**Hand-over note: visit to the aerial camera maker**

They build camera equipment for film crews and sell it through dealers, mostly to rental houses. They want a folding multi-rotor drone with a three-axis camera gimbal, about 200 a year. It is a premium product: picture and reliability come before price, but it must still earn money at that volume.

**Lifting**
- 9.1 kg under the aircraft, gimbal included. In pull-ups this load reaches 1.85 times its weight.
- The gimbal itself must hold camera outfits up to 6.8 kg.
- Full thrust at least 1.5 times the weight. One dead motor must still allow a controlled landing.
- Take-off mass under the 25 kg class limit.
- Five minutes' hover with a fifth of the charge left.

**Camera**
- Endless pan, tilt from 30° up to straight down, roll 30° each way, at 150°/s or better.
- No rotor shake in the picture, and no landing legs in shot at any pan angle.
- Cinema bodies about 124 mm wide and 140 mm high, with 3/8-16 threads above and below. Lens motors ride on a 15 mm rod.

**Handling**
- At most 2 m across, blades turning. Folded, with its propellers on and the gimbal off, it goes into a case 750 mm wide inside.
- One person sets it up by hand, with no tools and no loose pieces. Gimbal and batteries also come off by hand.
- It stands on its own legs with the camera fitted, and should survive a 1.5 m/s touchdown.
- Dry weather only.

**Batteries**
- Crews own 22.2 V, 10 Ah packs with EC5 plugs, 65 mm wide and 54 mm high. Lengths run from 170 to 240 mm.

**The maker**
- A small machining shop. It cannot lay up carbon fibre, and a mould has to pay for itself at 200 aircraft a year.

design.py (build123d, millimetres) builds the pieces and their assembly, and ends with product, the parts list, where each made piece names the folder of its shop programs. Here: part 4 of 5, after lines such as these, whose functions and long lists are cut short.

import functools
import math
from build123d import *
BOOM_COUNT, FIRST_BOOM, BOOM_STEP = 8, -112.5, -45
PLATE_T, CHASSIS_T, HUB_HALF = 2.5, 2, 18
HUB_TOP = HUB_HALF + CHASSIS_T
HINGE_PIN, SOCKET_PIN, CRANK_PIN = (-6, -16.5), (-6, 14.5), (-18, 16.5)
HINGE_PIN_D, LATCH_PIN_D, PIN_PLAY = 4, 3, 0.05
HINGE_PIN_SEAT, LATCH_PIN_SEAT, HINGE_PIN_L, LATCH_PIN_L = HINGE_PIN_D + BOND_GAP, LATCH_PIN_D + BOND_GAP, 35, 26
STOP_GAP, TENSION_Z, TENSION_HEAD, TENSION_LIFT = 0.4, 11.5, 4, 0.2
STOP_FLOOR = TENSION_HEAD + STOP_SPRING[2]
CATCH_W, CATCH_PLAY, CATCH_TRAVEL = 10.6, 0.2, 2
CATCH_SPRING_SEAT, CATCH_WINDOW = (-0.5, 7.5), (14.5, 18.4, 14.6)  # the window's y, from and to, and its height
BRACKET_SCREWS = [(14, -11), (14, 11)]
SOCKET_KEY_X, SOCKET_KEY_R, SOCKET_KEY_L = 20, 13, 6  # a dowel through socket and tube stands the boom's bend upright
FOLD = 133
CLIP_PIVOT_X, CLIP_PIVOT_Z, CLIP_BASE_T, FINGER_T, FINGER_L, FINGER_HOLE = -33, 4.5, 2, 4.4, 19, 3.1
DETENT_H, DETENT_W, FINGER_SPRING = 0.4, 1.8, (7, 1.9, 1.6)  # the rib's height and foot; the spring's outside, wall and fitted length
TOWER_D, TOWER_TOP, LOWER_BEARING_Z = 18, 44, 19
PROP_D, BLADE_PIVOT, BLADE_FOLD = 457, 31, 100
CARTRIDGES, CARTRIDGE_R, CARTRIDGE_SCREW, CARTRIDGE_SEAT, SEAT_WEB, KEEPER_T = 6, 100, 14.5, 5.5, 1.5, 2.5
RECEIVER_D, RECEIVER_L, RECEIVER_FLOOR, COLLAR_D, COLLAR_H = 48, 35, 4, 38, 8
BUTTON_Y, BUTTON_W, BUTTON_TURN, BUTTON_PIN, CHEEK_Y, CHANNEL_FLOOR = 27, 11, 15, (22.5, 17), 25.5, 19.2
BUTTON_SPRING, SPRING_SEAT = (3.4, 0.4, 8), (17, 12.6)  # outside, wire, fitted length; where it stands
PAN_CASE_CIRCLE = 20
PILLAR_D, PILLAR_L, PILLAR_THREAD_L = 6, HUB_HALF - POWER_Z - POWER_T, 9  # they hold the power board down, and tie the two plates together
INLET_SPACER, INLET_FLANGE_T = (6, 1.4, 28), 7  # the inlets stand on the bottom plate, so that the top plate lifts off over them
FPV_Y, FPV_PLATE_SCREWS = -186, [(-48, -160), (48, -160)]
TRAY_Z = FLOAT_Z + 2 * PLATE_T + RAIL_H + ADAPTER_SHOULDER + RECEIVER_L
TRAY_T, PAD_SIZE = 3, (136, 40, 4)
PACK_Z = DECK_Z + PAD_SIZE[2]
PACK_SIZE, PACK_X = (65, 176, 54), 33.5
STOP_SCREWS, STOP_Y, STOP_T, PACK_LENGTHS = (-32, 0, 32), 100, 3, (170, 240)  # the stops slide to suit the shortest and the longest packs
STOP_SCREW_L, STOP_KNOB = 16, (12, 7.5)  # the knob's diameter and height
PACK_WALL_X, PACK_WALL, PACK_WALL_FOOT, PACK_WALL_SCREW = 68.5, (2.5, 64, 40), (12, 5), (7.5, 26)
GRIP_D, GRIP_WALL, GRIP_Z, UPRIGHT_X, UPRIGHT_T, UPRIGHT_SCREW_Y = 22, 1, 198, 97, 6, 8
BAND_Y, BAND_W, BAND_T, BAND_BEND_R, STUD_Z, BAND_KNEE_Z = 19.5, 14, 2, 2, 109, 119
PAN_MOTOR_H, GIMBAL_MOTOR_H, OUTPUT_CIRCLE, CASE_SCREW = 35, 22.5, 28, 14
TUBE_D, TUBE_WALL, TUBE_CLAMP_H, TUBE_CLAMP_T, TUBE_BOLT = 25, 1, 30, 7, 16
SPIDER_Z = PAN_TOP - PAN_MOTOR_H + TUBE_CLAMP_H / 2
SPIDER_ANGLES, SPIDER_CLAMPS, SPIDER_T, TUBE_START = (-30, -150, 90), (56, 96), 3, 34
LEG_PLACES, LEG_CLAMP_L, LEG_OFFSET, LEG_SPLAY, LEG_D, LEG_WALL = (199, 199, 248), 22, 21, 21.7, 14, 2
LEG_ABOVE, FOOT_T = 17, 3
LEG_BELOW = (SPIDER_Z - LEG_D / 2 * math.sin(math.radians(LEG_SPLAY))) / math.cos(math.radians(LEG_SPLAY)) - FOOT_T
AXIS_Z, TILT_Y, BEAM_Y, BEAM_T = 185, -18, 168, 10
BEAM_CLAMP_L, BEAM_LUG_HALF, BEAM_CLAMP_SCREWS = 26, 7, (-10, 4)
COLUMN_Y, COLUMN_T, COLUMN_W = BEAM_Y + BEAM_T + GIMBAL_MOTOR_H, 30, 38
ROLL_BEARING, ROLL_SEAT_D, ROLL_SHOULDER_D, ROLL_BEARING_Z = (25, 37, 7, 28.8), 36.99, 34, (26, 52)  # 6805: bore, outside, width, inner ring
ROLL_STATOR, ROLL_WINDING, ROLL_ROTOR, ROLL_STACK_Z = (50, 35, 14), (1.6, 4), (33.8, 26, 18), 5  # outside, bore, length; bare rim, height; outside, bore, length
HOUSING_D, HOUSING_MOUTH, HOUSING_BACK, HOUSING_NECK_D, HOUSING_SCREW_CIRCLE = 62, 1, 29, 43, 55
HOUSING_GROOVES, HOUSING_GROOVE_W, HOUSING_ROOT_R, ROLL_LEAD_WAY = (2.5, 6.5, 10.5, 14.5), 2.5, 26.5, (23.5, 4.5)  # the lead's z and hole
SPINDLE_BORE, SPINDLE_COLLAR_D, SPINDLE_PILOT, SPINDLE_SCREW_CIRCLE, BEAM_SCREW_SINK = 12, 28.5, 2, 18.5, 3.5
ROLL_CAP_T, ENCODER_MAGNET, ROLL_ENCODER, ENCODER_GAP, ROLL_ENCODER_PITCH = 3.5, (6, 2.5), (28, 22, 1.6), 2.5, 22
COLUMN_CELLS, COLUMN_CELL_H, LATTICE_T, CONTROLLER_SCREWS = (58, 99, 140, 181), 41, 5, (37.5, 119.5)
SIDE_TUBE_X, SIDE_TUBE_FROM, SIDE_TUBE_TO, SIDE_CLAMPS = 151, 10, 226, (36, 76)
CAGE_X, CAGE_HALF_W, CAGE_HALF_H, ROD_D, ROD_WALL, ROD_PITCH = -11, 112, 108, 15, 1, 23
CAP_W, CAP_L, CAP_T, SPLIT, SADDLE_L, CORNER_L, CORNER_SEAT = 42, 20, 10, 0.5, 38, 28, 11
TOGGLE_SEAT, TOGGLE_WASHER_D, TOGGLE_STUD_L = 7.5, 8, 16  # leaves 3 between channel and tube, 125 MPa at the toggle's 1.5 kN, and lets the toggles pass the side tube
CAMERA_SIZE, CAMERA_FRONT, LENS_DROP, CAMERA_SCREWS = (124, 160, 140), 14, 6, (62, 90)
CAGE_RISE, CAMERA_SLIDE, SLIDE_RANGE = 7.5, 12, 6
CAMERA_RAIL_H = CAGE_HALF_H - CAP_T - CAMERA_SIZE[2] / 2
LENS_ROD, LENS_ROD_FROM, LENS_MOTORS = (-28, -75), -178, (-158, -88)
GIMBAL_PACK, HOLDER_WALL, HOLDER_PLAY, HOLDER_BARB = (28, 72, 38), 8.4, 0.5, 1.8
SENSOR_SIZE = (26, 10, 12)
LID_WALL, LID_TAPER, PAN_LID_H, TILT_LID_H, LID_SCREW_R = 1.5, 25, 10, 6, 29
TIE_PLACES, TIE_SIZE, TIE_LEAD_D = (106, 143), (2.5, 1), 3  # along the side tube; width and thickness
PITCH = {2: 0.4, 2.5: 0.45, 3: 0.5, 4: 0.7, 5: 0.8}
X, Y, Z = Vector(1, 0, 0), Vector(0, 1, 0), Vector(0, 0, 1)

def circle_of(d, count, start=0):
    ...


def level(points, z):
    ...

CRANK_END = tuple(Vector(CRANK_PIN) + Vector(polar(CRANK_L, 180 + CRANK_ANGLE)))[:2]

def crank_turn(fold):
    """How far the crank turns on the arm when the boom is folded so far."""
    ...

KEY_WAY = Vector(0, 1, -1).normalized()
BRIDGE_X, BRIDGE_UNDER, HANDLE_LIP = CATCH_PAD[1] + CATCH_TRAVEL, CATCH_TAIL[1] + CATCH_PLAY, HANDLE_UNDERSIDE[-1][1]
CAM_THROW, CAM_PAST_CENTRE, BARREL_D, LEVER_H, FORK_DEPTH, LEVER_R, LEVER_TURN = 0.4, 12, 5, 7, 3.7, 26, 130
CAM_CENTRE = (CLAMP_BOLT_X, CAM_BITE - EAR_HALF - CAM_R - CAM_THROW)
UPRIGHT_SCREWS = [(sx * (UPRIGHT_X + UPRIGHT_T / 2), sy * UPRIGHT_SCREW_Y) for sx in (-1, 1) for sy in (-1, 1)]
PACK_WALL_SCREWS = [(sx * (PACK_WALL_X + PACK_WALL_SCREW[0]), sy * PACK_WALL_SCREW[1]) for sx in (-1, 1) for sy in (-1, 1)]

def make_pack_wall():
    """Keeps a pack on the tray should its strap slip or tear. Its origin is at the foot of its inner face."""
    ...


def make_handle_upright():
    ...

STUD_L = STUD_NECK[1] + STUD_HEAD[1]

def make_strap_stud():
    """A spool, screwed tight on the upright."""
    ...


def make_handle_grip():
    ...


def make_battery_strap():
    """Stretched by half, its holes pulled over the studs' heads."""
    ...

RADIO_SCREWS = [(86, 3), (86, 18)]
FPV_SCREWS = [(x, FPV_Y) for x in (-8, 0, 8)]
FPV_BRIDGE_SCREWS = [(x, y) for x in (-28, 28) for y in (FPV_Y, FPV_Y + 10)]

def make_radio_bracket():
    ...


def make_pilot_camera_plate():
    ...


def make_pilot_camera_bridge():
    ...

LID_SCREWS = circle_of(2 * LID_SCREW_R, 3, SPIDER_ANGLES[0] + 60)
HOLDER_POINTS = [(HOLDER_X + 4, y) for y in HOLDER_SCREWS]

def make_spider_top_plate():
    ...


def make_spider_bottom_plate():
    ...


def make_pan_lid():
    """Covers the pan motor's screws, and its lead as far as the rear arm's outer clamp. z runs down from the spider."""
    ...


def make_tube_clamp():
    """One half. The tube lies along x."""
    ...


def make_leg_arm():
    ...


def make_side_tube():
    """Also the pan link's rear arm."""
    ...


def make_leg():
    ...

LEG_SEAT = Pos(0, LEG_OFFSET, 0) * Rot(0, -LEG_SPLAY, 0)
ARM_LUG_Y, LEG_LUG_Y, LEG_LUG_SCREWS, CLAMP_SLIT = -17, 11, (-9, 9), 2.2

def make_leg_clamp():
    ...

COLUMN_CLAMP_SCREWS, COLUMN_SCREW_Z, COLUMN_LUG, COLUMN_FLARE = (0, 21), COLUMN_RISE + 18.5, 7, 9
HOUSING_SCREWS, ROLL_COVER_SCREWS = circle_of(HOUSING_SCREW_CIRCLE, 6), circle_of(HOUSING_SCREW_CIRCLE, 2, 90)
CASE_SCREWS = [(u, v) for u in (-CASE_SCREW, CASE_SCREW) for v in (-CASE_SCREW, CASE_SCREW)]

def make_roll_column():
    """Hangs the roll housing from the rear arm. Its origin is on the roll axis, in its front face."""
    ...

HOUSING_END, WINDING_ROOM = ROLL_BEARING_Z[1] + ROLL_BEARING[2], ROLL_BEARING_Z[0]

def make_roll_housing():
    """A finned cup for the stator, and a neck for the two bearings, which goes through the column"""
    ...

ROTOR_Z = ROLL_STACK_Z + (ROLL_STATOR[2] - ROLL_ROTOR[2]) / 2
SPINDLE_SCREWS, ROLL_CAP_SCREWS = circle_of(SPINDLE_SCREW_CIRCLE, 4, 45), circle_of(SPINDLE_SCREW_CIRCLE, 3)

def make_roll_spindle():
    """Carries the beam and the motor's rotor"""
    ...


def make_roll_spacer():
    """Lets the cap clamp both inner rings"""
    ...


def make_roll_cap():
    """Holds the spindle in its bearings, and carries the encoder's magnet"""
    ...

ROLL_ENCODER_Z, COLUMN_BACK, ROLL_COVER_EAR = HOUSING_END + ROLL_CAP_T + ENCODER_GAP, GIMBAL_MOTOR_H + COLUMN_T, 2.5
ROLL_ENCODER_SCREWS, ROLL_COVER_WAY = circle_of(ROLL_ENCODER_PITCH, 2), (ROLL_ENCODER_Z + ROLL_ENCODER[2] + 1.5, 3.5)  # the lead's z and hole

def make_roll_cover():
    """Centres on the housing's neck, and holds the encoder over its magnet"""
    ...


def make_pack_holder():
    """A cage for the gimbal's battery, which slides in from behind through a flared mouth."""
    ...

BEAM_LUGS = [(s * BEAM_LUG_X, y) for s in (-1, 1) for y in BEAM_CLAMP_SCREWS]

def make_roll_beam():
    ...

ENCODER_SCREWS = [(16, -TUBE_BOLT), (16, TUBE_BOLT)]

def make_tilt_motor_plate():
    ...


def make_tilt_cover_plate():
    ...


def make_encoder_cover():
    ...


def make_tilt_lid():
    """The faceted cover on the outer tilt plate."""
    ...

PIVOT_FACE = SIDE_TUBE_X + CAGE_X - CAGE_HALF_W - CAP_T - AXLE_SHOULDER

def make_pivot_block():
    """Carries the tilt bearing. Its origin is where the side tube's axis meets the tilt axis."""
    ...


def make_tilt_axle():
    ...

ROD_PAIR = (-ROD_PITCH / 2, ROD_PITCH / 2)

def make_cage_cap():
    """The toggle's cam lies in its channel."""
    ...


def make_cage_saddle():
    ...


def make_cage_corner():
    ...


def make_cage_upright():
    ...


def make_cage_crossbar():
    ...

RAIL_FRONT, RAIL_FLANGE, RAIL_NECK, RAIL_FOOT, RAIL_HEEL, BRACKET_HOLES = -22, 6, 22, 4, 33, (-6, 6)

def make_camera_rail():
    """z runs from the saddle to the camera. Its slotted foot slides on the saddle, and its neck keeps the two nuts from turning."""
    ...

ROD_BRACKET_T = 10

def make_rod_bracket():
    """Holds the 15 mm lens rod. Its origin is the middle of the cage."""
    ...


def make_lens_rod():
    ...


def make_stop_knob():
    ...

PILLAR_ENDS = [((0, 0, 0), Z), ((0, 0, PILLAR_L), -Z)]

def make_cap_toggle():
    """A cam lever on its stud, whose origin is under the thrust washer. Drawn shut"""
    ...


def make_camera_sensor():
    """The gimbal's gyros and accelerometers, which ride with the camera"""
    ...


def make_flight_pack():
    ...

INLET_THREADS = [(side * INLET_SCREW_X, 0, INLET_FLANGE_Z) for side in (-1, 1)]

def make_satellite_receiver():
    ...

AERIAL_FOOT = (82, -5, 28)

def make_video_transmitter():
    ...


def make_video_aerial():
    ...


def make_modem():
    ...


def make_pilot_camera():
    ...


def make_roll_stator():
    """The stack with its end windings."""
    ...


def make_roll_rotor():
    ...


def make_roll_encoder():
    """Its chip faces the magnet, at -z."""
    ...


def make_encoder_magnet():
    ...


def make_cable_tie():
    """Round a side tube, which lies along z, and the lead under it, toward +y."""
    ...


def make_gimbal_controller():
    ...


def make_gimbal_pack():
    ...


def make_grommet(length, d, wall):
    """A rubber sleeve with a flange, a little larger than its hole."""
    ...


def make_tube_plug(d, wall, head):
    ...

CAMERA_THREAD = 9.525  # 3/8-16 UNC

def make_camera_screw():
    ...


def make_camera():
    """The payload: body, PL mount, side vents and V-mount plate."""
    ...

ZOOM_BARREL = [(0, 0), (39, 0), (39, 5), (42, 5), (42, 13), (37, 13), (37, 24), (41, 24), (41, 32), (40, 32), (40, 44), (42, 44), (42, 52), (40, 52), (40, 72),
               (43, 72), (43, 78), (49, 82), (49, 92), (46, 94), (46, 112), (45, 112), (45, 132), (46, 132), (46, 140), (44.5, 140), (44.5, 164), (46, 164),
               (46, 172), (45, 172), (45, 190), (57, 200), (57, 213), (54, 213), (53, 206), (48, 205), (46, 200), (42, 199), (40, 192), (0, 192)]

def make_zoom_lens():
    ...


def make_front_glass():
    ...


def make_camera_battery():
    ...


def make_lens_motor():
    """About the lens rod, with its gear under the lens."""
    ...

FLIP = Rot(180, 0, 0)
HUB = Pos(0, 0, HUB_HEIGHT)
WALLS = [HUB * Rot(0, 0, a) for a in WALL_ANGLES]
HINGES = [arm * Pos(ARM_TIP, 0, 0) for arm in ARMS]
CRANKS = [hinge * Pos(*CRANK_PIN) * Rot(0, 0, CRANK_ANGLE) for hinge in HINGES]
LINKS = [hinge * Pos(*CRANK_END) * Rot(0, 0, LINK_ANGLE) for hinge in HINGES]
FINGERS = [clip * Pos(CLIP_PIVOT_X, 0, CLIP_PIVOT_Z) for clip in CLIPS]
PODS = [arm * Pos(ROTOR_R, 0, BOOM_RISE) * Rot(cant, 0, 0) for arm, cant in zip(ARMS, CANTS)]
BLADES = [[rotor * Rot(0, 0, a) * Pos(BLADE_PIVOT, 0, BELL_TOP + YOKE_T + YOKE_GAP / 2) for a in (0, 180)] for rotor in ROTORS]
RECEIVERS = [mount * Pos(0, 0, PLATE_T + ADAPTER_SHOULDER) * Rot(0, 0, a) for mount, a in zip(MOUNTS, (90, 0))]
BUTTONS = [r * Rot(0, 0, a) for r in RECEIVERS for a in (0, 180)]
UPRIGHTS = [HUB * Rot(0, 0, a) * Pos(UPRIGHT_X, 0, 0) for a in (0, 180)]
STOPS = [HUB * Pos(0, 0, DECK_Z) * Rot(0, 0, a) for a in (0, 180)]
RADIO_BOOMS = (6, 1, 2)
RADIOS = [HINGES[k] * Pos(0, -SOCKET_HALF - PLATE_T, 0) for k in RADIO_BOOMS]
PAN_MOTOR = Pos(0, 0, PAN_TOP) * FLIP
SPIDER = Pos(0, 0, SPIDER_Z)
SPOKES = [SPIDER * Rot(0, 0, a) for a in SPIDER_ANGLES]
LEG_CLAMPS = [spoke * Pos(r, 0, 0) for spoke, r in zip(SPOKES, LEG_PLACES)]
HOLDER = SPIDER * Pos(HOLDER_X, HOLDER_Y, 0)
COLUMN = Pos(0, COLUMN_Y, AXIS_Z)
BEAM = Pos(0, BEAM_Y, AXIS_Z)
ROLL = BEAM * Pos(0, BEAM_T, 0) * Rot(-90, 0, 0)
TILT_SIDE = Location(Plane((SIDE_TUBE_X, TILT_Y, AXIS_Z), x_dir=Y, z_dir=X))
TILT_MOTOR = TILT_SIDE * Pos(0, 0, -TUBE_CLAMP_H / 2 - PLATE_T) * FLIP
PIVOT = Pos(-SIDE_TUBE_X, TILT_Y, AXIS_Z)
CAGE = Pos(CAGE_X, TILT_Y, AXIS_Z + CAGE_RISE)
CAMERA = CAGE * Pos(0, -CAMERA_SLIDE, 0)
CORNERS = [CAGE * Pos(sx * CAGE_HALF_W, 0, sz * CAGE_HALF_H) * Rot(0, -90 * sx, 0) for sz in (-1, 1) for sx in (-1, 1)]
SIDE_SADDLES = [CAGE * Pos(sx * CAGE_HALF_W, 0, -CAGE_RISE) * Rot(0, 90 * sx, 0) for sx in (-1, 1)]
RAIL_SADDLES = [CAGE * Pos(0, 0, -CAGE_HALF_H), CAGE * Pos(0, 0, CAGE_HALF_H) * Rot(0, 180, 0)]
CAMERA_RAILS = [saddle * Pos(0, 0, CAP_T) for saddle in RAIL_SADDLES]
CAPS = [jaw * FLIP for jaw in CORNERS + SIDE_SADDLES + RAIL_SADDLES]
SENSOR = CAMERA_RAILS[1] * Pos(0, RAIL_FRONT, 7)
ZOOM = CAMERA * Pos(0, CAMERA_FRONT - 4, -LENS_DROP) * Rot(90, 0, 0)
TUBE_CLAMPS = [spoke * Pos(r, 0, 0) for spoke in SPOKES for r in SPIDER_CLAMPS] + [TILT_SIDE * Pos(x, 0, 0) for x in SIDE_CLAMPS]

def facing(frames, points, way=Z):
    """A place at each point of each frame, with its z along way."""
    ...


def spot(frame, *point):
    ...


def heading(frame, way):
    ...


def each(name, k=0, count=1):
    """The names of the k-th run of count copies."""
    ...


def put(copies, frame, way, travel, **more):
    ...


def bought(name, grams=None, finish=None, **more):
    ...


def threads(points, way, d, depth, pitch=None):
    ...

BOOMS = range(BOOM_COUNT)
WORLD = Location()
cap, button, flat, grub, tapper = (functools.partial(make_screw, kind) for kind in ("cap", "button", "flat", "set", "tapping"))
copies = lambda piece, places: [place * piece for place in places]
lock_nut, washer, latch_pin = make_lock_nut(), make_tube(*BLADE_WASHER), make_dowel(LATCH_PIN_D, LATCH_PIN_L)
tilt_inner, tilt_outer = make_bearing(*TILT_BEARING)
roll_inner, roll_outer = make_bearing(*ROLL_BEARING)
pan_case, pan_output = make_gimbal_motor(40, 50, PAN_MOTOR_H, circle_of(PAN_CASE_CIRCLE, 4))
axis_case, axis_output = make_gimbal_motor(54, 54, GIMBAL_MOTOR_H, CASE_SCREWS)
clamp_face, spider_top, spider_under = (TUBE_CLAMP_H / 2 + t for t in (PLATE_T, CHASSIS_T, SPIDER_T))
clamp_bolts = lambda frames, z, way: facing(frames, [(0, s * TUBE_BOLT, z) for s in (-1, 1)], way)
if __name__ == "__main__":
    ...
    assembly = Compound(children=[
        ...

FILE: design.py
        *copies(make_stop_knob(), facing(STOPS, [(x, STOP_Y, -PLATE_T) for x in STOP_SCREWS], -Z)),  # Stop knob
        *copies(make_handle_upright(), UPRIGHTS),  # Handle upright
        HUB * Pos(-UPRIGHT_X, 0, GRIP_Z) * Rot(0, 90, 0) * make_handle_grip(),  # Handle grip-1

        *copies(button(3, 8), facing([HUB], level(UPRIGHT_SCREWS, TRAY_Z), -Z)),  # Upright screw
        *copies(make_pack_wall(), [HUB * Rot(0, 0, a) * Pos(PACK_WALL_X, 0, TRAY_Z + TRAY_T) for a in (0, 180)]),  # Pack wall
        *copies(button(3, 8), facing([HUB], level(PACK_WALL_SCREWS, TRAY_Z), -Z)),  # Pack wall screw
        *copies(make_flight_pack(), [HUB * Pos(s * PACK_X, 0, PACK_Z) for s in (-1, 1)]),  # Flight pack
        *copies(make_battery_strap(), [HUB * Pos(0, s * BAND_Y, 0) for s in (-1, 1)]),  # Battery strap
        *copies(make_strap_stud(), facing(UPRIGHTS, [(UPRIGHT_T, s * BAND_Y, STUD_Z) for s in (-1, 1)], X)),  # Strap stud
        *copies(flat(3, 10), facing(UPRIGHTS, [(UPRIGHT_T + STUD_L, s * BAND_Y, STUD_Z) for s in (-1, 1)], X)),  # Stud screw

        *copies(make_radio_bracket(), [radio * Pos(0, PLATE_T, 0) * Rot(90, 0, 0) for radio in RADIOS]),  # Radio bracket
        *copies(button(2.5, 6), facing(RADIOS, [(x, 0, z) for x, z in BRACKET_SCREWS], -Y)),  # Bracket screw
        *copies(button(2.5, 6), facing(RADIOS, [(x, PLATE_T, z) for x, z in RADIO_SCREWS], Y)),  # Radio screw
        RADIOS[0] * make_satellite_receiver(),  # Satellite receiver-1
        RADIOS[1] * make_video_transmitter(),  # Video transmitter-1
        RADIOS[1] * Pos(*AERIAL_FOOT) * make_video_aerial(),  # Video aerial-1
        RADIOS[2] * make_modem(),  # Modem-1
        HUB * Pos(0, 0, HUB_TOP) * make_pilot_camera_plate(),  # Pilot camera plate-1
        HUB * Pos(0, 0, HUB_TOP - PLATE_T) * make_pilot_camera_bridge(),  # Pilot camera bridge-1
        *copies(button(3, 10), facing([HUB], level(FPV_PLATE_SCREWS + FPV_BRIDGE_SCREWS, HUB_TOP + PLATE_T))),  # Camera plate screw
        *copies(lock_nut, facing([HUB], level(FPV_PLATE_SCREWS, HUB_HALF) + level(FPV_BRIDGE_SCREWS, HUB_TOP - PLATE_T), -Z)),  # Camera plate nut
        HUB * Pos(0, FPV_Y, HUB_TOP - PLATE_T) * make_pilot_camera(),  # Pilot camera-1
        *copies(cap(2.5, 8), facing([HUB], level(FPV_SCREWS, HUB_TOP))),  # Pilot camera screw

        PAN_MOTOR * pan_case,  # Pan motor case-1
        PAN_MOTOR * pan_output,  # Pan motor output-1
        *copies(cap(3, 10), facing(RECEIVERS[1:], level(circle_of(PAN_CASE_CIRCLE, 4), RECEIVER_L - RECEIVER_FLOOR), -Z)),  # Pan case screw
        *copies(cap(3, 8), facing([SPIDER], level(circle_of(OUTPUT_CIRCLE, 4), -spider_under), -Z)),  # Pan output screw
        SPIDER * Pos(0, 0, -spider_under) * make_spider_bottom_plate(),  # Spider bottom plate-1
        SPIDER * Pos(0, 0, -spider_under) * FLIP * make_pan_lid(),  # Pan lid-1
        *copies(tapper(2.9, 9.5), facing([SPIDER], level(LID_SCREWS, -TUBE_CLAMP_H / 2))),  # Pan lid screw
        SPIDER * Pos(0, 0, TUBE_CLAMP_H / 2) * make_spider_top_plate(),  # Spider top plate-1
        *copies(make_tube_clamp(), [clamp * half for half in (FLIP, WORLD) for clamp in TUBE_CLAMPS]),  # Tube clamp
        *copies(cap(3, 40), clamp_bolts(TUBE_CLAMPS[:6], spider_top, Z) + clamp_bolts(TUBE_CLAMPS[6:], clamp_face, Z)),  # Clamp bolt
        *copies(lock_nut, clamp_bolts(TUBE_CLAMPS[:6], -spider_under, -Z) + clamp_bolts(TUBE_CLAMPS[6:], -clamp_face, -Z)),  # Clamp nut
        *copies(make_leg_arm(), facing(SPOKES[:2], [(TUBE_START, 0, 0)], X)),  # Leg arm
        *copies(make_side_tube(), facing(SPOKES[2:], [(LEG_PLACES[2] + LEG_CLAMP_L / 2, 0, 0)], -X) + facing([WORLD], [(s * SIDE_TUBE_X, SIDE_TUBE_FROM, AXIS_Z) for s in (-1, 1)], Y)),  # Gimbal tube
        *copies(make_tube_plug(TUBE_D, TUBE_WALL, 2), facing(LEG_CLAMPS, [(LEG_CLAMP_L / 2, 0, 0)], X) + facing([WORLD], [(s * SIDE_TUBE_X, SIDE_TUBE_TO, AXIS_Z) for s in (-1, 1)], Y)),  # Tube plug
        *copies(make_leg_clamp(), LEG_CLAMPS),  # Leg clamp
        *copies(cap(3, 10), facing(LEG_CLAMPS, [(0, ARM_LUG_Y, 5.5)])),  # Arm clamp screw
        *copies(cap(3, 10), facing([c * LEG_SEAT for c in LEG_CLAMPS], [(5.5, LEG_LUG_Y, z) for z in LEG_LUG_SCREWS], X)),  # Leg clamp screw
        *copies(make_leg(), [c * LEG_SEAT * Pos(0, 0, -LEG_BELOW) for c in LEG_CLAMPS]),  # Leg
        *copies(make_tube_plug(LEG_D, LEG_WALL, FOOT_T), [c * LEG_SEAT * Pos(0, 0, -LEG_BELOW) * FLIP for c in LEG_CLAMPS]),  # Foot
        *copies(make_tube_plug(LEG_D, LEG_WALL, 1.5), [c * LEG_SEAT * Pos(0, 0, LEG_ABOVE) for c in LEG_CLAMPS]),  # Leg plug
        HOLDER * make_pack_holder(),  # Pack holder-1
        *copies(tapper(2.9, 9.5), facing([SPIDER], level(HOLDER_POINTS, spider_top))),  # Holder screw
        HOLDER * Pos(HOLDER_WALL, 0, 0) * make_gimbal_pack(),  # Gimbal pack-1
        COLUMN * make_roll_column(),  # Roll column-1
        *copies(cap(3, 12), facing([COLUMN], [(COLUMN_LUG, y, COLUMN_SCREW_Z) for y in COLUMN_CLAMP_SCREWS], X)),  # Column screw
        COLUMN * Pos(0, COLUMN_T, 0) * make_gimbal_controller(),  # Gimbal controller-1
        *copies(button(3, 8), facing([COLUMN], [(0, COLUMN_T + 3, z) for z in CONTROLLER_SCREWS], Y)),  # Controller screw
        ROLL * make_roll_housing(),  # Roll housing-1
        *copies(make_grommet(6, ROLL_LEAD_WAY[1], 0.6), facing([ROLL], [(0, HOUSING_D / 2, ROLL_LEAD_WAY[0])], -Y)),  # Roll grommet
        *copies(cap(3, 30), facing([ROLL], level(HOUSING_SCREWS, COLUMN_BACK))),  # Roll case screw
        ROLL * Pos(0, 0, ROLL_STACK_Z) * make_roll_stator(),  # Roll stator-1
        ROLL * Pos(0, 0, ROTOR_Z) * make_roll_rotor(),  # Roll rotor-1
        *copies(roll_outer, [ROLL * Pos(0, 0, z) for z in ROLL_BEARING_Z]),  # Roll bearing outer
        *copies(roll_inner, [ROLL * Pos(0, 0, z) for z in ROLL_BEARING_Z]),  # Roll bearing inner
        ROLL * Pos(0, 0, ROLL_BEARING_Z[0] + ROLL_BEARING[2]) * make_roll_spacer(),  # Roll spacer-1
        ROLL * make_roll_spindle(),  # Roll spindle-1
        ROLL * Pos(0, 0, HOUSING_END) * make_roll_cap(),  # Roll cap-1
        *copies(flat(3, 10), facing([ROLL], level(ROLL_CAP_SCREWS, HOUSING_END + ROLL_CAP_T))),  # Roll cap screw
        ROLL * Pos(0, 0, HOUSING_END + ROLL_CAP_T - ENCODER_MAGNET[1]) * make_encoder_magnet(),  # Encoder magnet-1
        ROLL * Pos(0, 0, ROLL_ENCODER_Z) * make_roll_encoder(),  # Roll encoder-1
        *copies(tapper(2.2, 6.5), facing([ROLL], level(ROLL_ENCODER_SCREWS, ROLL_ENCODER_Z), -Z)),  # Roll encoder screw
        ROLL * make_roll_cover(),  # Roll cover-1
        *copies(cap(3, 8), facing([ROLL], level(ROLL_COVER_SCREWS, COLUMN_BACK + ROLL_COVER_EAR))),  # Roll cover screw
        BEAM * make_roll_beam(),  # Roll beam-1
        *copies(cap(4, 12), facing([ROLL], level(SPINDLE_SCREWS, BEAM_SCREW_SINK - BEAM_T), -Z)),  # Roll output screw
        *copies(cap(3, 14), facing([BEAM], level(BEAM_LUGS, BEAM_LUG_HALF))),  # Beam clamp screw
        *copies(make_cable_tie(), [Pos(SIDE_TUBE_X, y, AXIS_Z) * Rot(-90, 0, 0) for y in TIE_PLACES]),  # Cable tie
        TILT_MOTOR * axis_case,  # Axis motor case-1
        TILT_MOTOR * axis_output,  # Axis motor output-1
        TILT_SIDE * Pos(0, 0, -clamp_face) * make_tilt_motor_plate(),  # Tilt motor plate-1
        TILT_SIDE * Pos(0, 0, TUBE_CLAMP_H / 2) * make_tilt_cover_plate(),  # Tilt cover plate-1
        *copies(cap(3, 8), facing([TILT_SIDE], level(CASE_SCREWS, -TUBE_CLAMP_H / 2))),  # Tilt case screw
        TILT_SIDE * Pos(0, 0, -TUBE_CLAMP_H / 2) * make_encoder_cover(),  # Encoder cover-1
        TILT_SIDE * Pos(0, 0, clamp_face) * make_tilt_lid(),  # Tilt lid-1
        *copies(tapper(2.9, 13), facing([TILT_SIDE], level(ENCODER_SCREWS, clamp_face + LID_WALL))),  # Encoder cover screw
        PIVOT * make_pivot_block(),  # Pivot block-1
        PIVOT * Pos(PIVOT_FACE, 0, 0) * Rot(0, -90, 0) * tilt_outer,  # Tilt bearing outer-1
        PIVOT * Pos(PIVOT_FACE, 0, 0) * Rot(0, -90, 0) * tilt_inner,  # Tilt bearing inner-1
        SIDE_SADDLES[0] * Pos(0, 0, CAP_T) * make_tilt_axle(),  # Tilt axle-1

        *copies(make_cage_upright(), [CAGE * Pos(s * CAGE_HALF_W, y, -CAGE_HALF_H - CAP_L / 2) for s in (-1, 1) for y in ROD_PAIR]),  # Cage upright
        *copies(make_tube_plug(ROD_D, ROD_WALL, 1.5), [CAGE * Pos(s * CAGE_HALF_W, y, 0) * end * Pos(0, 0, CAGE_HALF_H + CAP_L / 2) for end in (WORLD, FLIP) for s in (-1, 1) for y in ROD_PAIR]),  # Upright plug
        *copies(make_cage_crossbar(), facing([CAGE], [(CORNER_SEAT - CAGE_HALF_W, y, s * CAGE_HALF_H) for s in (-1, 1) for y in ROD_PAIR], X)),  # Cage crossbar
        *copies(make_cage_corner(), CORNERS),  # Cage corner
        *copies(make_cage_saddle(), SIDE_SADDLES + RAIL_SADDLES),  # Cage saddle
        *copies(make_cage_cap(), CAPS),  # Cage cap
        *copies(make_cap_toggle(), [lid * Pos(0, 0, TOGGLE_SEAT) for lid in CAPS]),  # Cap toggle
        *copies(cap(3, 8), facing(SIDE_SADDLES, level(circle_of(OUTPUT_CIRCLE, 2), CAP_T - 4), -Z)),  # Saddle screw
        *copies(cap(3, 14), facing(RAIL_SADDLES, level(circle_of(OUTPUT_CIRCLE, 2), CAP_T - 4), -Z)),  # Slide screw
        *copies(lock_nut, [rail * Pos(x, y, RAIL_FOOT) * Rot(0, 0, 90) for rail in CAMERA_RAILS for x, y in circle_of(OUTPUT_CIRCLE, 2)]),  # Slide nut
        *copies(make_camera_rail(), CAMERA_RAILS),  # Camera rail
        *copies(make_camera_screw(), facing(CAMERA_RAILS, [(0, y - CAMERA_SLIDE, CAMERA_RAIL_H - RAIL_FLANGE) for y in CAMERA_SCREWS], -Z)),  # Camera screw
        CAGE * Pos(0, RAIL_FRONT, 0) * make_rod_bracket(),  # Rod bracket-1
        *copies(cap(3, 16), facing(CAMERA_RAILS[:1], [(x, RAIL_FRONT - ROD_BRACKET_T, 7) for x in BRACKET_HOLES], -Y)),  # Rod bracket screw
        SENSOR * make_camera_sensor(),  # Camera sensor-1
        *copies(cap(3, 16), facing([SENSOR], [(x, -SENSOR_SIZE[1], 0) for x in BRACKET_HOLES], -Y)),  # Sensor screw
        CAGE * Pos(LENS_ROD[0], LENS_ROD_FROM, LENS_ROD[1]) * Rot(-90, 0, 0) * make_lens_rod(),  # Lens rod-1
        *copies(make_lens_motor(), [CAGE * Pos(LENS_ROD[0], y, LENS_ROD[1]) for y in LENS_MOTORS]),  # Lens motor
        CAMERA * make_camera(),  # Camera-1
        ZOOM * make_zoom_lens(),  # Zoom lens-1
        ZOOM * Pos(0, 0, ZOOM_BARREL[-1][1]) * make_front_glass(),  # Front glass-1
        CAMERA * Pos(CAMERA_SIZE[0] / 2 + 18, 124, 0) * make_camera_battery(),  # Camera battery-1
    ])

    ANODISED, TUBING, CARBON, NYLON = "#1d1d1f anodised", "#323234 anodised", "#2a2a2c plastic", "#202022 plastic"
    MADE = {
        ("phenolic laminate", CARBON): ["Tray deck", "Radio bracket", "Pilot camera plate", "Pilot camera bridge", "Tilt cover plate"],
        ("aluminium 7075-T6", TUBING): ["Bottom plate", "Top plate", "Floating plate", "Spider top plate", "Spider bottom plate", "Tilt motor plate", "Leg arm", "Gimbal tube", "Leg"],
        ("aluminium 6061-T6", TUBING): ["Boom", "Handle grip", "Cage upright", "Cage crossbar", "Lens rod"],
        ("aluminium 6061-T6", ANODISED): ["Hinge block", "Boom socket", "Motor pod", "Motor base", "Motor bell", "Stiffening rail", "Tie post", "Male adapter", "Receiver",
                                          "Release button", "Cam lever", "Handle upright", "Tube clamp", "Leg clamp", "Roll column", "Pivot block", "Cage corner", "Cage saddle",
                                          "Cage cap", "Camera rail", "Rod bracket", "Strap stud", "Pack wall", "Roll housing", "Roll spacer", "Roll cap"],
        ("aluminium 7075-T6", ANODISED): ["Latch crank", "Latch link", "Propeller yoke", "Propeller strap", "Cartridge keeper", "Adapter plate", "Tray base", "Tilt axle", "Blade bush",
                                          "Latch catch", "Base keeper", "Roll spindle", "Roll beam"],
        ("alloy steel 42CrMo4", "blackened steel"): ["Motor shaft", "Crank pin"],
        ("spring steel", "spring steel"): ["Button spring"],
        ("stainless steel 304", "stainless steel"): ["Hinge guard"],
        ("phosphor bronze", "bronze"): ["Hinge bush"],
        ("brass C360", "brass"): ["Cam barrel", "Bearing spacer"],
        ("PA6-GF30", NYLON): ["Side wall", "Side panel", "Latch handle", "Clip cradle", "Clip finger", "Pod cover", "Cartridge seat", "Cartridge base"],
        ("PA6-GF30", "#48484a plastic"): ["Left blade", "Right blade"],
        ("PC", "white plastic"): ["Light lens"],
        ("PA12", NYLON): ["Autopilot shell", "Battery stop", "Pack holder", "Encoder cover", "Pan lid", "Tilt lid", "Roll cover"],
        ("rubber EPDM", "black rubber"): ["Blade bumper"],
        ("rubber EPDM", "#4a4a4c rubber"): ["Battery pad"],
        ("FR4", "green plastic"): ["Power board", "Autopilot board", "Drive board"],
    }
    # Every screw in a metal thread is set with low-strength thread locker, but for the camera screws, the stop screws and the toggles, which the user works.
    STANDARD = {
        "ISO10642 M3x6": ["Adapter screw"], "ISO10642 M3x8": ["Bottom screw", "Top screw", "Pillar screw"], "ISO10642 M3x10": ["Wall screw", "Tray screw", "Stud screw", "Roll cap screw"],
        "ISO10642 M3x16": ["Power board screw"], "ISO10642 M3x35": ["Inlet screw"], "ISO7380 M2.5x5": ["Pod key screw"], "ISO7380 M2.5x12": ["Base screw"],
        "ISO7380 M2.5x6": ["Latch handle screw", "Bracket screw", "Radio screw"], "ISO7380 M2.5x10": ["Cartridge screw"], "ISO7380 M2.5x16": ["Cover screw"],
        "ISO7380 M3x8": ["Motor screw", "Rail screw", "Upright screw", "Pack wall screw", "Controller screw"], "ISO7380 M3x20": ["Upper post screw"], "ISO7380 M4x6": ["Shaft screw"],
        "ISO7380 M3x10": ["Cradle screw", "Lower post screw", "Camera plate screw"],
        "ISO4762 M2x4": ["Flap screw", "Guard screw"], "ISO4762 M2.5x8": ["Pilot camera screw"], "ISO4762 M2.5x10": ["Pod clamp screw"],
        "ISO4762 M3x8": ["Propeller screw", "Pan output screw", "Tilt case screw", "Saddle screw", "Roll cover screw"], "ISO4762 M3x30": ["Roll case screw"], "ISO4762 M4x12": ["Roll output screw"],
        "ISO4762 M3x10": ["Pan case screw", "Arm clamp screw", "Leg clamp screw"], "ISO4762 M3x14": ["Beam clamp screw", "Slide screw"],
        "ISO4762 M3x12": ["Column screw"], "ISO4762 M3x16": ["Rod bracket screw", "Sensor screw"], "ISO4762 M3x20": ["Blade bolt"], "ISO4762 M3x40": ["Clamp bolt"],
        "ISO4762 M4x16": ["Tension screw"], "ISO4026 M3x6": ["Latch set screw"],
        "TAPPING 2.2x6.5": ["Panel screw", "Autopilot screw", "Roll encoder screw"], "TAPPING 2.9x9.5": ["Shell screw", "Holder screw", "Pan lid screw"],
        "TAPPING 2.9x13": ["Finger screw", "Encoder cover screw"], "CLINCH M2.5": ["Base nut"],  # of the hard stainless kind, for 7075
        "ISO10511 M3": ["Blade nut", "Camera plate nut", "Clamp nut", "Slide nut"], "ISO10511 M4": ["Tension nut"],
        "BEARING 686": ["Motor bearing outer", "Motor bearing inner"], "BEARING 688": ["Tilt bearing outer", "Tilt bearing inner"],
        "BEARING 6805": ["Roll bearing outer", "Roll bearing inner"],
    }
    MOTOR_KIT = "frameless outrunner motor 4513, 384 KV, 22.2 V, 350 W continuous, 950 W peak"
    PAN_UNIT = "brushless gimbal motor 50 x 35, 14.8 V, 0.6 N m, hollow shaft, with bearings and encoder"
    AXIS_UNIT = "brushless gimbal motor 54 x 22.5, 14.8 V, 0.4 N m, hollow shaft, with bearings and encoder"
    ROLL_KIT = "frameless gimbal motor kit 50 x 14, rotor bore 26, wound for 14.8 V, 0.4 N m, 0.9 N m peak, with flying leads"
    CAMERA_KIT = "cinema camera outfit: body, 15-40 mm PL zoom and 14.4 V V-mount battery"
    VIDEO_KIT = "5.8 GHz video transmitter, 12 V 2 W, with mushroom aerial"
    XT60 = "XT60 keyed connector pair, 60 A, with self-adhesive foot"
    spring = lambda name, grams: bought(name, grams, "spring steel", material="spring steel")
    stud = lambda d, length: [{"male": True, "d": d, "pitch": PITCH[d], "from": [0, 0, 0], "to": [0, 0, -length]}]
    radio_holes = threads([(x, 0, z) for x, z in RADIO_SCREWS], -Y, 2.5, 5)
    dowel = lambda d, length: bought(f"hardened dowel pin {d} m6 x {length}, steel, ISO 8734", finish="hardened steel", material="hardened steel")
    UNITS = {
        "Hinge pin": dowel(HINGE_PIN_D, HINGE_PIN_L), "Socket key": dowel(LATCH_PIN_D, SOCKET_KEY_L),
        **{name: dowel(LATCH_PIN_D, LATCH_PIN_L) for name in ("Link pin", "Socket pin", "Button pin")},
        "Stator": bought(MOTOR_KIT, 104, "copper", material="copper"),
        "Magnet ring": bought(MOTOR_KIT, 60, "#131315 paint", material="steel"),
        "Isolator ring": bought("silicone isolator ring 9 x 5, 70 Shore A, 2.3 N/mm", finish="#14b08c rubber", material="silicone"),
        "Thermal pad": bought("self-adhesive thermal gap pad 14 x 18 x 1.1, 6 W/m K", 0.8, "grey rubber", material="silicone"),
        "Battery strap": bought("silicone ladder strap 14 x 2, 200 long, with 6 mm holes and a pull tab at each end", 7, "black rubber", material="silicone"),
        "Control receiver": bought("2.4 GHz radio control receiver, 5 V 0.5 W, on double-sided tape", 8, NYLON),
        "Stop screw": bought("hexagon head screw M3 x 16, steel", 1.2, "blackened steel", material="steel", threads=stud(3, STOP_SCREW_L)),
        "Stop knob": bought("knurled aluminium knob M3, outside 12, 7.5 high", 2.1, "aluminium", material="aluminium", threads=threads([(0, 0, 0)], Z, 3, STOP_KNOB[1])),
        "Hinge sleeve": bought("corrugated cable conduit NW 10, PA6, 68 long", 1.5, NYLON, material="PA6"),
        "Socket grommet": bought("rubber sleeve grommet for a 13 hole, 4 long", 0.3, "black rubber", material="rubber"),
        "Post buffer": bought("rubber sleeve grommet for a 15 hole, 3 long", 0.3, "black rubber", material="rubber"),  # meets post and adapter plate in a hard landing
        "Pod grommet": bought("rubber sleeve grommet for a 10 hole, 6 long", 0.2, "black rubber", material="rubber"),
        "Roll grommet": bought("rubber sleeve grommet for a 4.5 hole, 6 long", 0.1, "black rubber", material="rubber"),
        "Slot grommet": bought("oval rubber grommet for a 20 x 10 slot", 0.3, "black rubber", material="rubber"),
        "Cable tie": bought("cable tie 2.5 x 140, PA66", 0.3, NYLON, material="PA6"),
        "Phase grommet": bought("oval rubber grommet for a 17.6 x 4.6 slot", 0.15, "black rubber", material="rubber"),
        "Finger spring": spring("crest-to-crest wave spring 3.2 x 7, 3.2 high when free, 20 N at 1.6", 0.1),
        "Stop spring": spring("six disc springs DIN 2093 A 10 x 5.2 x 0.5 in series, 4.5 high when free, 265 N at 3.6", 1.3),
        "Preload spring": spring("bearing preload wave spring 11 x 12.8, 1.6 high when free, 20 N at 0.8", 0.05),
        "Upper blade washer": spring("light wave spring 10.2 x 13, 1.3 high when free, 30 N at 0.5", 0.15),
        "Lower blade washer": bought("nylon shim washer 10.2 x 13 x 0.5", 0.05, NYLON, material="PA6"),
        "Collar screw": bought("socket cap screw ISO 4762 M3 x 20 with locking patch to DIN 267-28", 1.4, "blackened steel", material="steel", threads=stud(3, 20)),
        "Cap toggle": bought("quick-release cam lever with M4 x 16 stud and thrust washer", 6, ANODISED, material="aluminium", threads=stud(4, TOGGLE_STUD_L)),
        "Hub pillar": bought("aluminium round spacer M3 x 29, tapped at both ends, outside 6", 1.9, "aluminium", material="aluminium",
                             threads=[t for end, way in PILLAR_ENDS for t in threads([end], way, 3, PILLAR_THREAD_L)]),
        "Inlet spacer": bought("aluminium round spacer M3 x 28, plain, outside 6", 1.5, "aluminium", material="aluminium"),
        "Hub outlet": bought(XT60, 4, "#d8b020 plastic", material="PA6"),
        "Boom plug": bought(XT60, 3, "#d8b020 plastic", material="PA6"),
        "Status lamp": bought("status lamp, 5 V, with 1 W red and 1 W white emitters and their resistors, on double-sided tape", 4, "white plastic"),
        "Board spacer": bought("aluminium round spacer M3 x 5, plain, outside 6", 0.3, "aluminium", material="aluminium"),
        "Power inlet": bought("EC5 connector, 120 A, with mounting flange and brass inserts", 9, "#2452a8 plastic", material="PA6", threads=threads(INLET_THREADS, Z, 3, INLET_FLANGE_T)),
        "Pack plug": bought("EC5 plug, 120 A", 7, "#2452a8 plastic", material="PA6"),
        "Flight pack": bought("lithium polymer pack 6S 22.2 V 10 Ah 25C, with balance lead", 1350, "#b4b4b6 plastic"),
        "Satellite receiver": bought("GNSS receiver with helix aerial and compass, 5 V 0.5 W", 62, CARBON, threads=radio_holes),
        "Video transmitter": bought(VIDEO_KIT, 22, NYLON, threads=radio_holes),
        "Video aerial": bought(VIDEO_KIT, 12, "#e8e6e0 plastic"),
        "Modem": bought("900 MHz telemetry modem, 5 V 1 W", 24, NYLON, threads=radio_holes),
        "Pilot camera": bought("pilot's board camera, 12 V 1 W, on its bracket", 28, NYLON, threads=threads([(x, 0, 0) for x, _ in FPV_SCREWS], -Z, 2.5, 6)),
        "Pan motor case": bought(PAN_UNIT, 90, ANODISED, material="aluminium", threads=threads(level(circle_of(PAN_CASE_CIRCLE, 4), 0), Z, 3, 7)),
        "Pan motor output": bought(PAN_UNIT, 160, ANODISED, material="aluminium", threads=threads(level(circle_of(OUTPUT_CIRCLE, 4), PAN_MOTOR_H), -Z, 3, 7)),
        "Axis motor case": bought(AXIS_UNIT, 110, ANODISED, material="aluminium", threads=threads(level(CASE_SCREWS, 0), Z, 3, 7)),
        "Axis motor output": bought(AXIS_UNIT, 90, ANODISED, material="aluminium", threads=threads(level(circle_of(OUTPUT_CIRCLE, 4), GIMBAL_MOTOR_H), -Z, 3, 7)),
        "Roll stator": bought(ROLL_KIT, 113, "copper", material="copper"),
        "Roll rotor": bought(ROLL_KIT, 49, "nickel", material="steel"),
        "Roll encoder": bought("absolute on-axis magnetic encoder module 28 x 22, 14 bit, 5 V 0.1 W", 3, "green plastic"),
        "Encoder magnet": bought("diametrically magnetised disc magnet 6 x 2.5", 0.5, "nickel", material="steel"),
        "Gimbal controller": bought("three-axis gimbal controller with motor drives and radio receiver, 14.8 V 8 A", 75, NYLON),
        "Camera sensor": bought("inertial sensor for a gimbal controller, 5 V 0.1 W", 8, NYLON),

        "Gimbal pack": bought("lithium polymer pack 4S 14.8 V 1.8 Ah, with protection and thermistor", 175, NYLON),
        "Tube plug": bought("tube end plug for round tube 25 x 1", 2, NYLON, material="LDPE"),
        "Leg plug": bought("tube end plug for round tube 14 x 2", 0.4, NYLON, material="LDPE"),
        "Upright plug": bought("tube end plug for round tube 15 x 1", 0.5, NYLON, material="LDPE"),
        "Foot": bought("rubber end plug for round tube 14 x 2", 1, "black rubber", material="rubber"),
        "Camera screw": bought("camera screw 3/8-16 UNC x 13", 12, "stainless steel", material="stainless steel",
                               threads=[{"male": True, "d": CAMERA_THREAD, "pitch": 1.5875, "from": [0, 0, 0], "to": [0, 0, -13]}]),
        "Camera": bought(CAMERA_KIT, 2300, "#242426 paint",
                         threads=[t for s in (-1, 1) for t in threads([(0, y, s * CAMERA_SIZE[2] / 2) for y in CAMERA_SCREWS], -s * Z, CAMERA_THREAD, 9, 1.5875)]),
        "Zoom lens": bought(CAMERA_KIT, 1780, "#141416 paint"),
        "Front glass": bought(CAMERA_KIT, 120, "#3a2a2c glass", material="glass"),
        "Camera battery": bought(CAMERA_KIT, 640, "#26284a plastic"),
        "Lens motor": bought("lens motor, 14.4 V, with gear and clamp for a 15 mm rod", 210, ANODISED),
    }
    pieces = {name: {"folder": name.lower().replace(" ", "_"), "material": material, "finish": finish} for (material, finish), names in MADE.items() for name in names}
    pieces |= {name: {"bought": size} for size, names in STANDARD.items() for name in names} | UNITS
    pieces["Catch spring"] = pieces["Button spring"]

    bodies = {"frame": ["Bottom plate-1"]}
    joins, joints, stops, loops, followers, springs, drives, cables = ([] for _ in range(8))
    CRANK_TURN = crank_turn(FOLD)
    SQUEEZE = 0.65  # degrees by which the latch presses the boom into its sprung stop as it passes centre
    BLADES_STOWED = 93
    RADIO_OF = dict(zip(RADIO_BOOMS, enumerate((["Satellite receiver-1"], ["Video transmitter-1", "Video aerial-1"], ["Modem-1"]))))
    blade_names = [each("Left blade" if k % 2 else "Right blade", k // 2, 2) for k in BOOMS]
    stowed = lambda k: {f"blade {k % BOOM_COUNT + 1}a": BLADES_STOWED, f"blade {k % BOOM_COUNT + 1}b": -BLADES_STOWED}
    arm_groups, closing_steps, propeller_steps = [], [], []

    for k in BOOMS:
        n, hinge, pod, link = k + 1, HINGES[k], PODS[k], LINKS[k]
        one = lambda name: f"{name}-{n}"
        two = lambda name: each(name, k, 2)
        boom, crank, rotor = f"boom {n}", f"crank {n}", f"rotor {n}"
        bodies[boom] = [*map(one, ("Boom socket", "Socket pin", "Socket key", "Socket grommet", "Boom", "Motor pod", "Pod key screw", "Pod grommet", "Phase grommet", "Drive board", "Thermal pad", "Pod cover",
                                   "Light lens", "Flap screw", "Motor base", "Preload spring", "Stator")),
                        *two("Hinge bush"), *two("Pod clamp screw"), *two("Cover screw"), *two("Motor bearing outer"), *each("Motor screw", k, 4)]
        bodies[crank] = [*map(one, ("Latch crank", "Latch set screw", "Link pin"))]
        bodies[f"link {n}"] = [one("Latch link"), one("Latch handle"), *two("Latch handle screw"), one("Catch spring")]
        bodies[f"catch {n}"] = [one("Latch catch")]
        bodies[f"finger {n}"] = [one("Clip finger")]
        bodies[f"stop {n}"] = [one("Tension screw"), one("Tension nut")]
        bodies[rotor] = [*map(one, ("Magnet ring", "Motor bell", "Motor shaft", "Bearing spacer", "Shaft screw", "Propeller yoke", "Propeller strap")), *each("Propeller screw", k, 4),
                         *[c for name in ("Motor bearing inner", "Blade bumper", "Lower blade washer", "Blade bush", "Upper blade washer", "Blade bolt", "Blade nut") for c in two(name)]]
        joins += [[one("Boom"), one("Boom socket"), "glue"], [one("Motor pod"), one("Boom"), "clamp"], [one("Light lens"), one("Pod cover"), "glue"],
                  [one("Thermal pad"), one("Drive board"), "glue"], [one("Pod grommet"), one("Motor pod"), "press"], [one("Phase grommet"), one("Motor pod"), "press"],
                  [one("Stator"), one("Motor base"), "glue"], [one("Magnet ring"), one("Motor bell"), "glue"], [one("Motor shaft"), one("Motor bell"), "press"],
                  *[[c, one("Hinge block"), "glue"] for c in (one("Hinge pin"), *two("Crank pin"))], *[[one(c), one("Boom socket"), "glue"] for c in ("Socket pin", "Socket key")],
                  [one("Link pin"), one("Latch crank"), "glue"], *[[c, one("Boom socket"), "press"] for c in (*two("Hinge bush"), one("Socket grommet"))],
                  [two("Motor bearing outer")[0], one("Motor base"), "press"], [one("Hub outlet"), "Bottom plate-1", "glue"], [one("Hinge sleeve"), one("Hinge block"), "glue"]]

        # The booms fold together like an iris, blades stowed. Each latch stays pinned to its boom and stretches round the arm's tip.
        room = {**stowed(k), **stowed(k + 1), f"latch {(k + 1) % BOOM_COUNT + 1}": CRANK_TURN, f"catch {n}": CATCH_TRAVEL}
        joints += [
            {"name": f"latch {n}", "type": "hinge", "on": "frame", "moves": crank, "at": spot(hinge, *CRANK_PIN), "axis": [0, 0, -1], "range": [0, CRANK_TURN], "after": room,
             "holds_by": [one("Latch set screw"), one("Latch link")]},
            {"name": f"fold {n}", "type": "hinge", "on": "frame", "moves": boom, "at": spot(hinge, *HINGE_PIN), "axis": [0, 0, -1], "range": [-SQUEEZE, FOLD], "after": room},
            {"name": f"link {n}", "type": "hinge", "on": crank, "moves": f"link {n}", "at": spot(hinge, *CRANK_END), "axis": [0, 0, 1]},
            {"name": f"catch {n}", "type": "slide", "on": f"link {n}", "moves": f"catch {n}", "at": spot(link, 0, CATCH_SPRING_SEAT[1], 0), "axis": heading(link, X), "range": [0, CATCH_TRAVEL]},
            {"name": f"stop {n}", "type": "slide", "on": "frame", "moves": f"stop {n}", "at": spot(hinge, -STOP_FLOOR - 3, 0, TENSION_Z), "axis": heading(hinge, X), "range": [-STOP_GAP, TENSION_LIFT]},
            {"name": f"clip {n}", "type": "turn-slide", "on": "frame", "moves": f"finger {n}", "at": spot(FINGERS[k], 0, 0, 0), "axis": heading(hinge, X),
             "range": {"slide": [0, DETENT_H + 0.1], "turn": [0, 90]}, "holds_by": [one("Clip cradle"), one("Clip finger")]},
            {"name": rotor, "type": "hinge", "on": boom, "moves": rotor, "at": spot(pod, 0, 0, TOWER_TOP), "axis": heading(pod, Z if k % 2 else -Z)}]
        for side, place, blade, pad in zip("ab", BLADES[k], blade_names[k], two("Upper blade washer")):
            bodies[f"blade {n}{side}"] = [blade]
            joints.append({"name": f"blade {n}{side}", "type": "hinge", "on": rotor, "moves": f"blade {n}{side}", "at": spot(place, 0, 0, 0), "axis": heading(pod, Z),
                           "range": [-BLADE_FOLD, BLADE_FOLD], "holds_by": [pad, blade]})
        loops.append({"between": [f"link {n}", boom], "at": spot(hinge, *SOCKET_PIN), "axis": [0, 0, 1]})
        stops += [{"joint": f"latch {n}", "at": 0, "between": [one("Latch set screw"), one("Latch link")]},
                  *[{"joint": f"catch {n}", "at": end, "between": [one("Latch catch"), one("Latch handle")]} for end in (0, CATCH_TRAVEL)],
                  {"joint": f"stop {n}", "at": TENSION_LIFT, "between": [one("Tension nut"), one("Hinge block")]}]
        followers += [{"joint": f"stop {n}", "between": [one("Tension screw"), one("Boom socket")], "toward": 1},
                      {"joint": f"clip {n}.slide", "between": [one("Clip finger"), one("Clip cradle")], "toward": -1}]
        springs += [{"copy": one("Stop spring"), "from": ["frame", spot(hinge, -STOP_FLOOR, 0, TENSION_Z)], "to": [f"stop {n}", spot(hinge, -TENSION_HEAD, 0, TENSION_Z)]},
                    {"copy": one("Catch spring"), "from": [f"catch {n}", spot(link, *CATCH_SPRING_SEAT, 0)], "to": [f"link {n}", spot(link, BRIDGE_X, CATCH_SPRING_SEAT[1], 0)]},
                    {"copy": one("Finger spring"), "from": ["frame", spot(FINGERS[k], FINGER_T + FINGER_SPRING[2], 0, 0)], "to": [f"finger {n}", spot(FINGERS[k], FINGER_T, 0, 0)]}]
        drives.append({"joint": rotor, "by": [one("Stator"), one("Magnet ring")], "rated": 0.7, "peak": 1.4, "speed": 37800})

        radio = []
        if k in RADIO_OF:
            j, units = RADIO_OF[k]
            bodies[boom] += [f"Radio bracket-{j + 1}", *each("Bracket screw", j, 2), *each("Radio screw", j, 2), *units]
            radio = [{"group": f"radio {n}", "steps": [{"put": units}, put([f"Radio bracket-{j + 1}"], hinge, Y, 10), put(each("Radio screw", j, 2), hinge, Y, 10)]},
                     put([f"@radio {n}"], hinge, -Y, 30), put(each("Bracket screw", j, 2), hinge, -Y, 10)]
        bearings = list(zip(two("Motor bearing outer"), two("Motor bearing inner")))
        arm_groups += [{"group": f"arm {n}", "steps": [
            {"put": [one("Hinge block")]}, put([one("Stop spring")], hinge, X, 10), put([one("Tension screw")], hinge, X, 22), put([one("Tension nut")], hinge, -X, 8),
            put([one("Hinge sleeve")], hinge, -X, 72), put([one("Hinge guard")], hinge, -Y, 10), put(two("Guard screw"), hinge, -Y, 8),
            {"group": f"toggle {n}", "steps": [
                {"put": [one("Latch crank")]}, put([one("Latch link")], link, Y, 15), put([one("Link pin")], hinge, Z, 30), put([one("Latch set screw")], CRANKS[k], -Y, 8),
                put([one("Latch catch")], link, Y, 10), put([one("Catch spring")], link, X, 10), put([one("Latch handle")], link, Y, 15), put(two("Latch handle screw"), link, Y, 10)]},
            {"put": [f"@toggle {n}"], "path": [heading(hinge, X * CATCH_TRAVEL), heading(hinge, Y * 25)]}, put(two("Crank pin")[:1], hinge, -Z, 12), put(two("Crank pin")[1:], hinge, Z, 12),
            {"group": boom, "steps": [
                {"put": [one("Boom socket")]}, put(two("Hinge bush")[:1], hinge, -Z, 12), put(two("Hinge bush")[1:], hinge, Z, 12), put([one("Socket grommet")], hinge, X, 40),
                put([one("Boom")], hinge, X, 40), put([one("Socket key")], hinge, KEY_WAY, 10),
                {"group": f"pod {n}", "steps": [
                    {"put": [one("Motor base")]}, put(list(bearings[0]), pod, -Z, 15), put([one("Bearing spacer"), one("Preload spring")], pod, Z, 25), put(list(bearings[1]), pod, Z, 10),
                    put([one("Stator")], pod, Z, 25),
                    {"group": f"bell {n}", "steps": [{"put": [one("Motor bell")]}, put([one("Magnet ring")], pod, -Z, 10), put([one("Motor shaft")], pod, Z, 40)]},
                    put([f"@bell {n}"], pod, Z, 35), put([one("Shaft screw")], pod, -Z, 15), put([one("Motor pod")], pod, -Z, 10), put(each("Motor screw", k, 4), pod, -Z, 25),
                    put([one("Pod grommet")], pod, -X, 60), put([one("Phase grommet")], pod, -Z, 20),
                    {"group": f"drive {n}", "steps": [{"put": [one("Drive board")]}, put([one("Thermal pad")], pod, Z, 10)]},
                    put([f"@drive {n}"], pod, -Z, 35), put([one("Pod cover")], pod, -Z, 30), put([one("Light lens")], pod, -Z, 10),
                    put(two("Cover screw"), pod, -Z, 20), put([one("Flap screw")], pod, X, 6)]},
                put([f"@pod {n}"], pod, X, 60), put([one("Pod key screw")], pod, -Z, 8), put(two("Pod clamp screw"), pod, Z, 20), *radio]},
            put([f"@{boom}"], hinge, X, 20), put([one("Hinge pin")], hinge, Z, 40), put([one("Socket pin")], hinge, Z, 35)]},
            put([f"@arm {n}"], HUB, Z, 40), put([one("Hub outlet"), one("Boom plug")], HUB, Z, 20)]
        closing_steps += [
            {"group": f"clip {n}", "steps": [{"put": [one("Clip cradle")]}, put([one("Clip finger")], hinge, X, 10), put([one("Finger spring")], hinge, X, 10), put([one("Finger screw")], hinge, X, 16)]},
            put([f"@clip {n}"], HUB, Z, 15), put(two("Cradle screw"), HUB, Z, 15), put([one("Side panel")], WALLS[k], X, 30), put(two("Panel screw"), WALLS[k], X, 25)]
        propeller_steps += [{"group": f"propeller {n}", "steps": [
            {"put": [one("Propeller yoke")]}, put(each("Propeller screw", k, 4), pod, Z, 15), put(two("Blade bumper") + two("Blade bush"), pod, Z, 12), put(two("Lower blade washer"), pod, Z, 12),
            put(blade_names[k], pod, Z, 15), put(two("Upper blade washer"), pod, Z, 10), put([one("Propeller strap")], pod, Z, 10), put(two("Blade bolt"), pod, Z, 22), put(two("Blade nut"), pod, -Z, 8)]},
            put([f"@propeller {n}"], pod, Z, 12)]

    bodies["pan link"] = ["Pan motor output-1", *each("Pan output screw", 0, 4), "Spider bottom plate-1", "Spider top plate-1", *each("Tube clamp", 0, 6),
                          *each("Tube clamp", 1, 8)[:6], *each("Clamp bolt", 0, 12), *each("Clamp nut", 0, 12), *each("Leg arm", 0, 2), "Gimbal tube-1",
                          *[c for name in ("Tube plug", "Leg clamp", "Arm clamp screw", "Leg", "Foot", "Leg plug") for c in each(name, 0, 3)], *each("Leg clamp screw", 0, 6),
                          "Pack holder-1", *each("Holder screw", 0, 2), "Gimbal pack-1", "Roll column-1", *each("Column screw", 0, 2), "Gimbal controller-1",
                          *each("Controller screw", 0, 2), "Pan lid-1", *each("Pan lid screw", 0, 3), "Roll housing-1", *each("Roll case screw", 0, 6), "Roll stator-1",
                          "Roll grommet-1", "Roll encoder-1", "Roll cover-1", *[c for name in ("Roll bearing outer", "Roll encoder screw", "Roll cover screw") for c in each(name, 0, 2)]]
    bodies["roll link"] = ["Roll spindle-1", "Roll rotor-1", *each("Roll bearing inner", 0, 2), "Roll spacer-1", "Roll cap-1", *each("Roll cap screw", 0, 3), "Encoder magnet-1",
                           "Roll beam-1", *each("Roll output screw", 0, 4), *each("Beam clamp screw", 0, 4), "Gimbal tube-2", "Gimbal tube-3",
                           "Tube plug-4", "Tube plug-5", *each("Tube clamp", 3, 2), *each("Tube clamp", 7, 2), *each("Clamp bolt", 3, 4), *each("Clamp nut", 3, 4),
                           "Tilt motor plate-1", "Tilt cover plate-1", *each("Tilt case screw", 0, 4), "Encoder cover-1", *each("Encoder cover screw", 0, 2),
                           "Tilt lid-1", *each("Cable tie", 0, 2), "Axis motor case-1", "Pivot block-1", "Tilt bearing outer-1"]
    bodies["cage"] = ["Axis motor output-1", "Tilt bearing inner-1", "Tilt axle-1", "Rod bracket-1", "Lens rod-1", "Camera-1", "Zoom lens-1", "Front glass-1", "Camera battery-1", "Camera sensor-1",
                      *[c for name in ("Cage upright", "Cage crossbar", "Cage corner", "Cage saddle", "Camera screw", "Saddle screw", "Slide screw", "Slide nut") for c in each(name, 0, 4)],
                      *[c for name in ("Cage cap", "Cap toggle", "Upright plug") for c in each(name, 0, 8)],
                      *[c for name in ("Camera rail", "Rod bracket screw", "Sensor screw", "Lens motor") for c in each(name, 0, 2)]]
    joints += [{"name": "pan", "type": "hinge", "on": "frame", "moves": "pan link", "at": [0, 0, SPIDER_Z], "axis": [0, 0, 1]},
               {"name": "roll", "type": "hinge", "on": "pan link", "moves": "roll link", "at": spot(ROLL, 0, 0, ROLL_BEARING_Z[0] + ROLL_BEARING[2] / 2), "axis": [0, 1, 0], "range": [-45, 45]},
               {"name": "tilt", "type": "hinge", "on": "roll link", "moves": "cage", "at": spot(TILT_MOTOR, 0, 0, 12), "axis": [1, 0, 0], "range": [-45, 90]}]
    drives += [{"joint": joint, "by": by, "rated": rated, "peak": peak, "speed": 180} for joint, by, rated, peak in (
        ("pan", ["Pan motor case-1", "Pan motor output-1"], 0.6, 1.4), ("roll", ["Roll stator-1", "Roll rotor-1"], 0.4, 0.9),
        ("tilt", ["Axis motor case-1", "Axis motor output-1"], 0.4, 0.9))]

    for n, receiver in enumerate(RECEIVERS, 1):
        bodies[f"lever {n}"] = [f"Cam lever-{n}"]
        joints.append({"name": f"lever {n}", "type": "hinge", "on": "frame", "moves": f"lever {n}", "at": spot(receiver, *CAM_CENTRE, COLLAR_H / 2), "axis": heading(receiver, -Z),
                       "range": [0, LEVER_TURN], "holds_by": [f"Cam lever-{n}", f"Receiver-{n}"]})
        stops.append({"joint": f"lever {n}", "at": 0, "between": [f"Cam lever-{n}", f"Receiver-{n}"]})
    for n, place in enumerate(BUTTONS, 1):
        button_name, pair = f"button {n}", [f"Release button-{n}", f"Receiver-{(n + 1) // 2}"]
        bodies[button_name] = pair[:1]
        joins.append([f"Button pin-{n}", pair[1], "glue"])
        joints.append({"name": button_name, "type": "hinge", "on": "frame", "moves": button_name, "at": spot(place, 0, *BUTTON_PIN), "axis": heading(place, -X), "range": [0, BUTTON_TURN]})
        stops += [{"joint": button_name, "at": angle, "between": pair} for angle in (0, BUTTON_TURN)]
        springs.append({"copy": f"Button spring-{n}", "from": ["frame", spot(place, 0, *SPRING_SEAT)], "to": [button_name, spot(place, 0, SPRING_SEAT[0] + BUTTON_SPRING[2], SPRING_SEAT[1])]})

    held_tubes = ["Leg arm-1", "Leg arm-2", "Gimbal tube-1", "Gimbal tube-3"]
    caged = [each("Cage upright", side, 2) for side in (0, 1, 0, 1, 0, 1)] + [each("Cage crossbar", side, 2) for side in (0, 1)]
    jaws = each("Cage corner", 0, 4) + each("Cage saddle", 0, 4)
    joins += [*[[f"Receiver-{j}", f"Male adapter-{j}", "clamp"] for j in (1, 2)],
              *[[f"Pack plug-{j}", f"Power inlet-{j}", "press"] for j in (1, 2)],  # held by their sprung contacts, and pulled by hand
              *[[upright, "Handle grip-1", "glue"] for upright in each("Handle upright", 0, 2)],
              *[[clamp, held_tubes[j % 8 // 2], "clamp"] for j, clamp in enumerate(each("Tube clamp", 0, 16))],
              *[[clamp, tube, "clamp"] for clamp, tube in zip(each("Leg clamp", 0, 3) * 2, held_tubes[:3] + each("Leg", 0, 3))],
              *[[plug, tube, "press"] for plug, tube in zip(each("Tube plug", 0, 5) + each("Foot", 0, 3), [*held_tubes[:3], "Gimbal tube-2", "Gimbal tube-3", *each("Leg", 0, 3)])],
              *[[plug, tube, "press"] for plug, tube in zip(each("Leg plug", 0, 3) + each("Upright plug", 0, 8), each("Leg", 0, 3) + each("Cage upright", 0, 4) * 2)],
              ["Roll column-1", "Gimbal tube-1", "clamp"], ["Roll beam-1", "Gimbal tube-2", "clamp"], ["Roll beam-1", "Gimbal tube-3", "clamp"],
              *[[ring, "Roll housing-1", "press"] for ring in each("Roll bearing outer", 0, 2)], *[[tie, "Gimbal tube-3", "tie"] for tie in each("Cable tie", 0, 2)],
              ["Roll stator-1", "Roll housing-1", "glue"], ["Roll rotor-1", "Roll spindle-1", "glue"], ["Encoder magnet-1", "Roll cap-1", "glue"], ["Roll grommet-1", "Roll housing-1", "press"],
              *[[nut, "Top plate-1", "press"] for nut in each("Base nut", 0, 2 * CARTRIDGES)], *[[grommet, "Bottom plate-1", "press"] for grommet in each("Slot grommet", 0, 3)],
              ["Pivot block-1", "Gimbal tube-2", "glue"], ["Tilt bearing outer-1", "Pivot block-1", "press"], ["Tilt bearing inner-1", "Tilt axle-1", "press"],
              ["Gimbal pack-1", "Pack holder-1", "snap"], ["Battery pad-1", "Tray deck-1", "glue"], ["Control receiver-1", "Bottom plate-1", "glue"],
              ["Status lamp-1", "Bottom plate-1", "glue"], *[[buffer, "Bottom plate-1", "press"] for buffer in each("Post buffer", 0, 4)],
              *[[half, tube, "clamp"] for jaw, lid, tubes in zip(jaws, each("Cage cap", 0, 8), caged) for half in (jaw, lid) for tube in tubes],
              *[[corner, bar, "glue"] for j, corner in enumerate(jaws[:4]) for bar in each("Cage crossbar", j // 2, 2)],
              ["Lens rod-1", "Rod bracket-1", "glue"], *[[motor, "Lens rod-1", "clamp"] for motor in each("Lens motor", 0, 2)]]
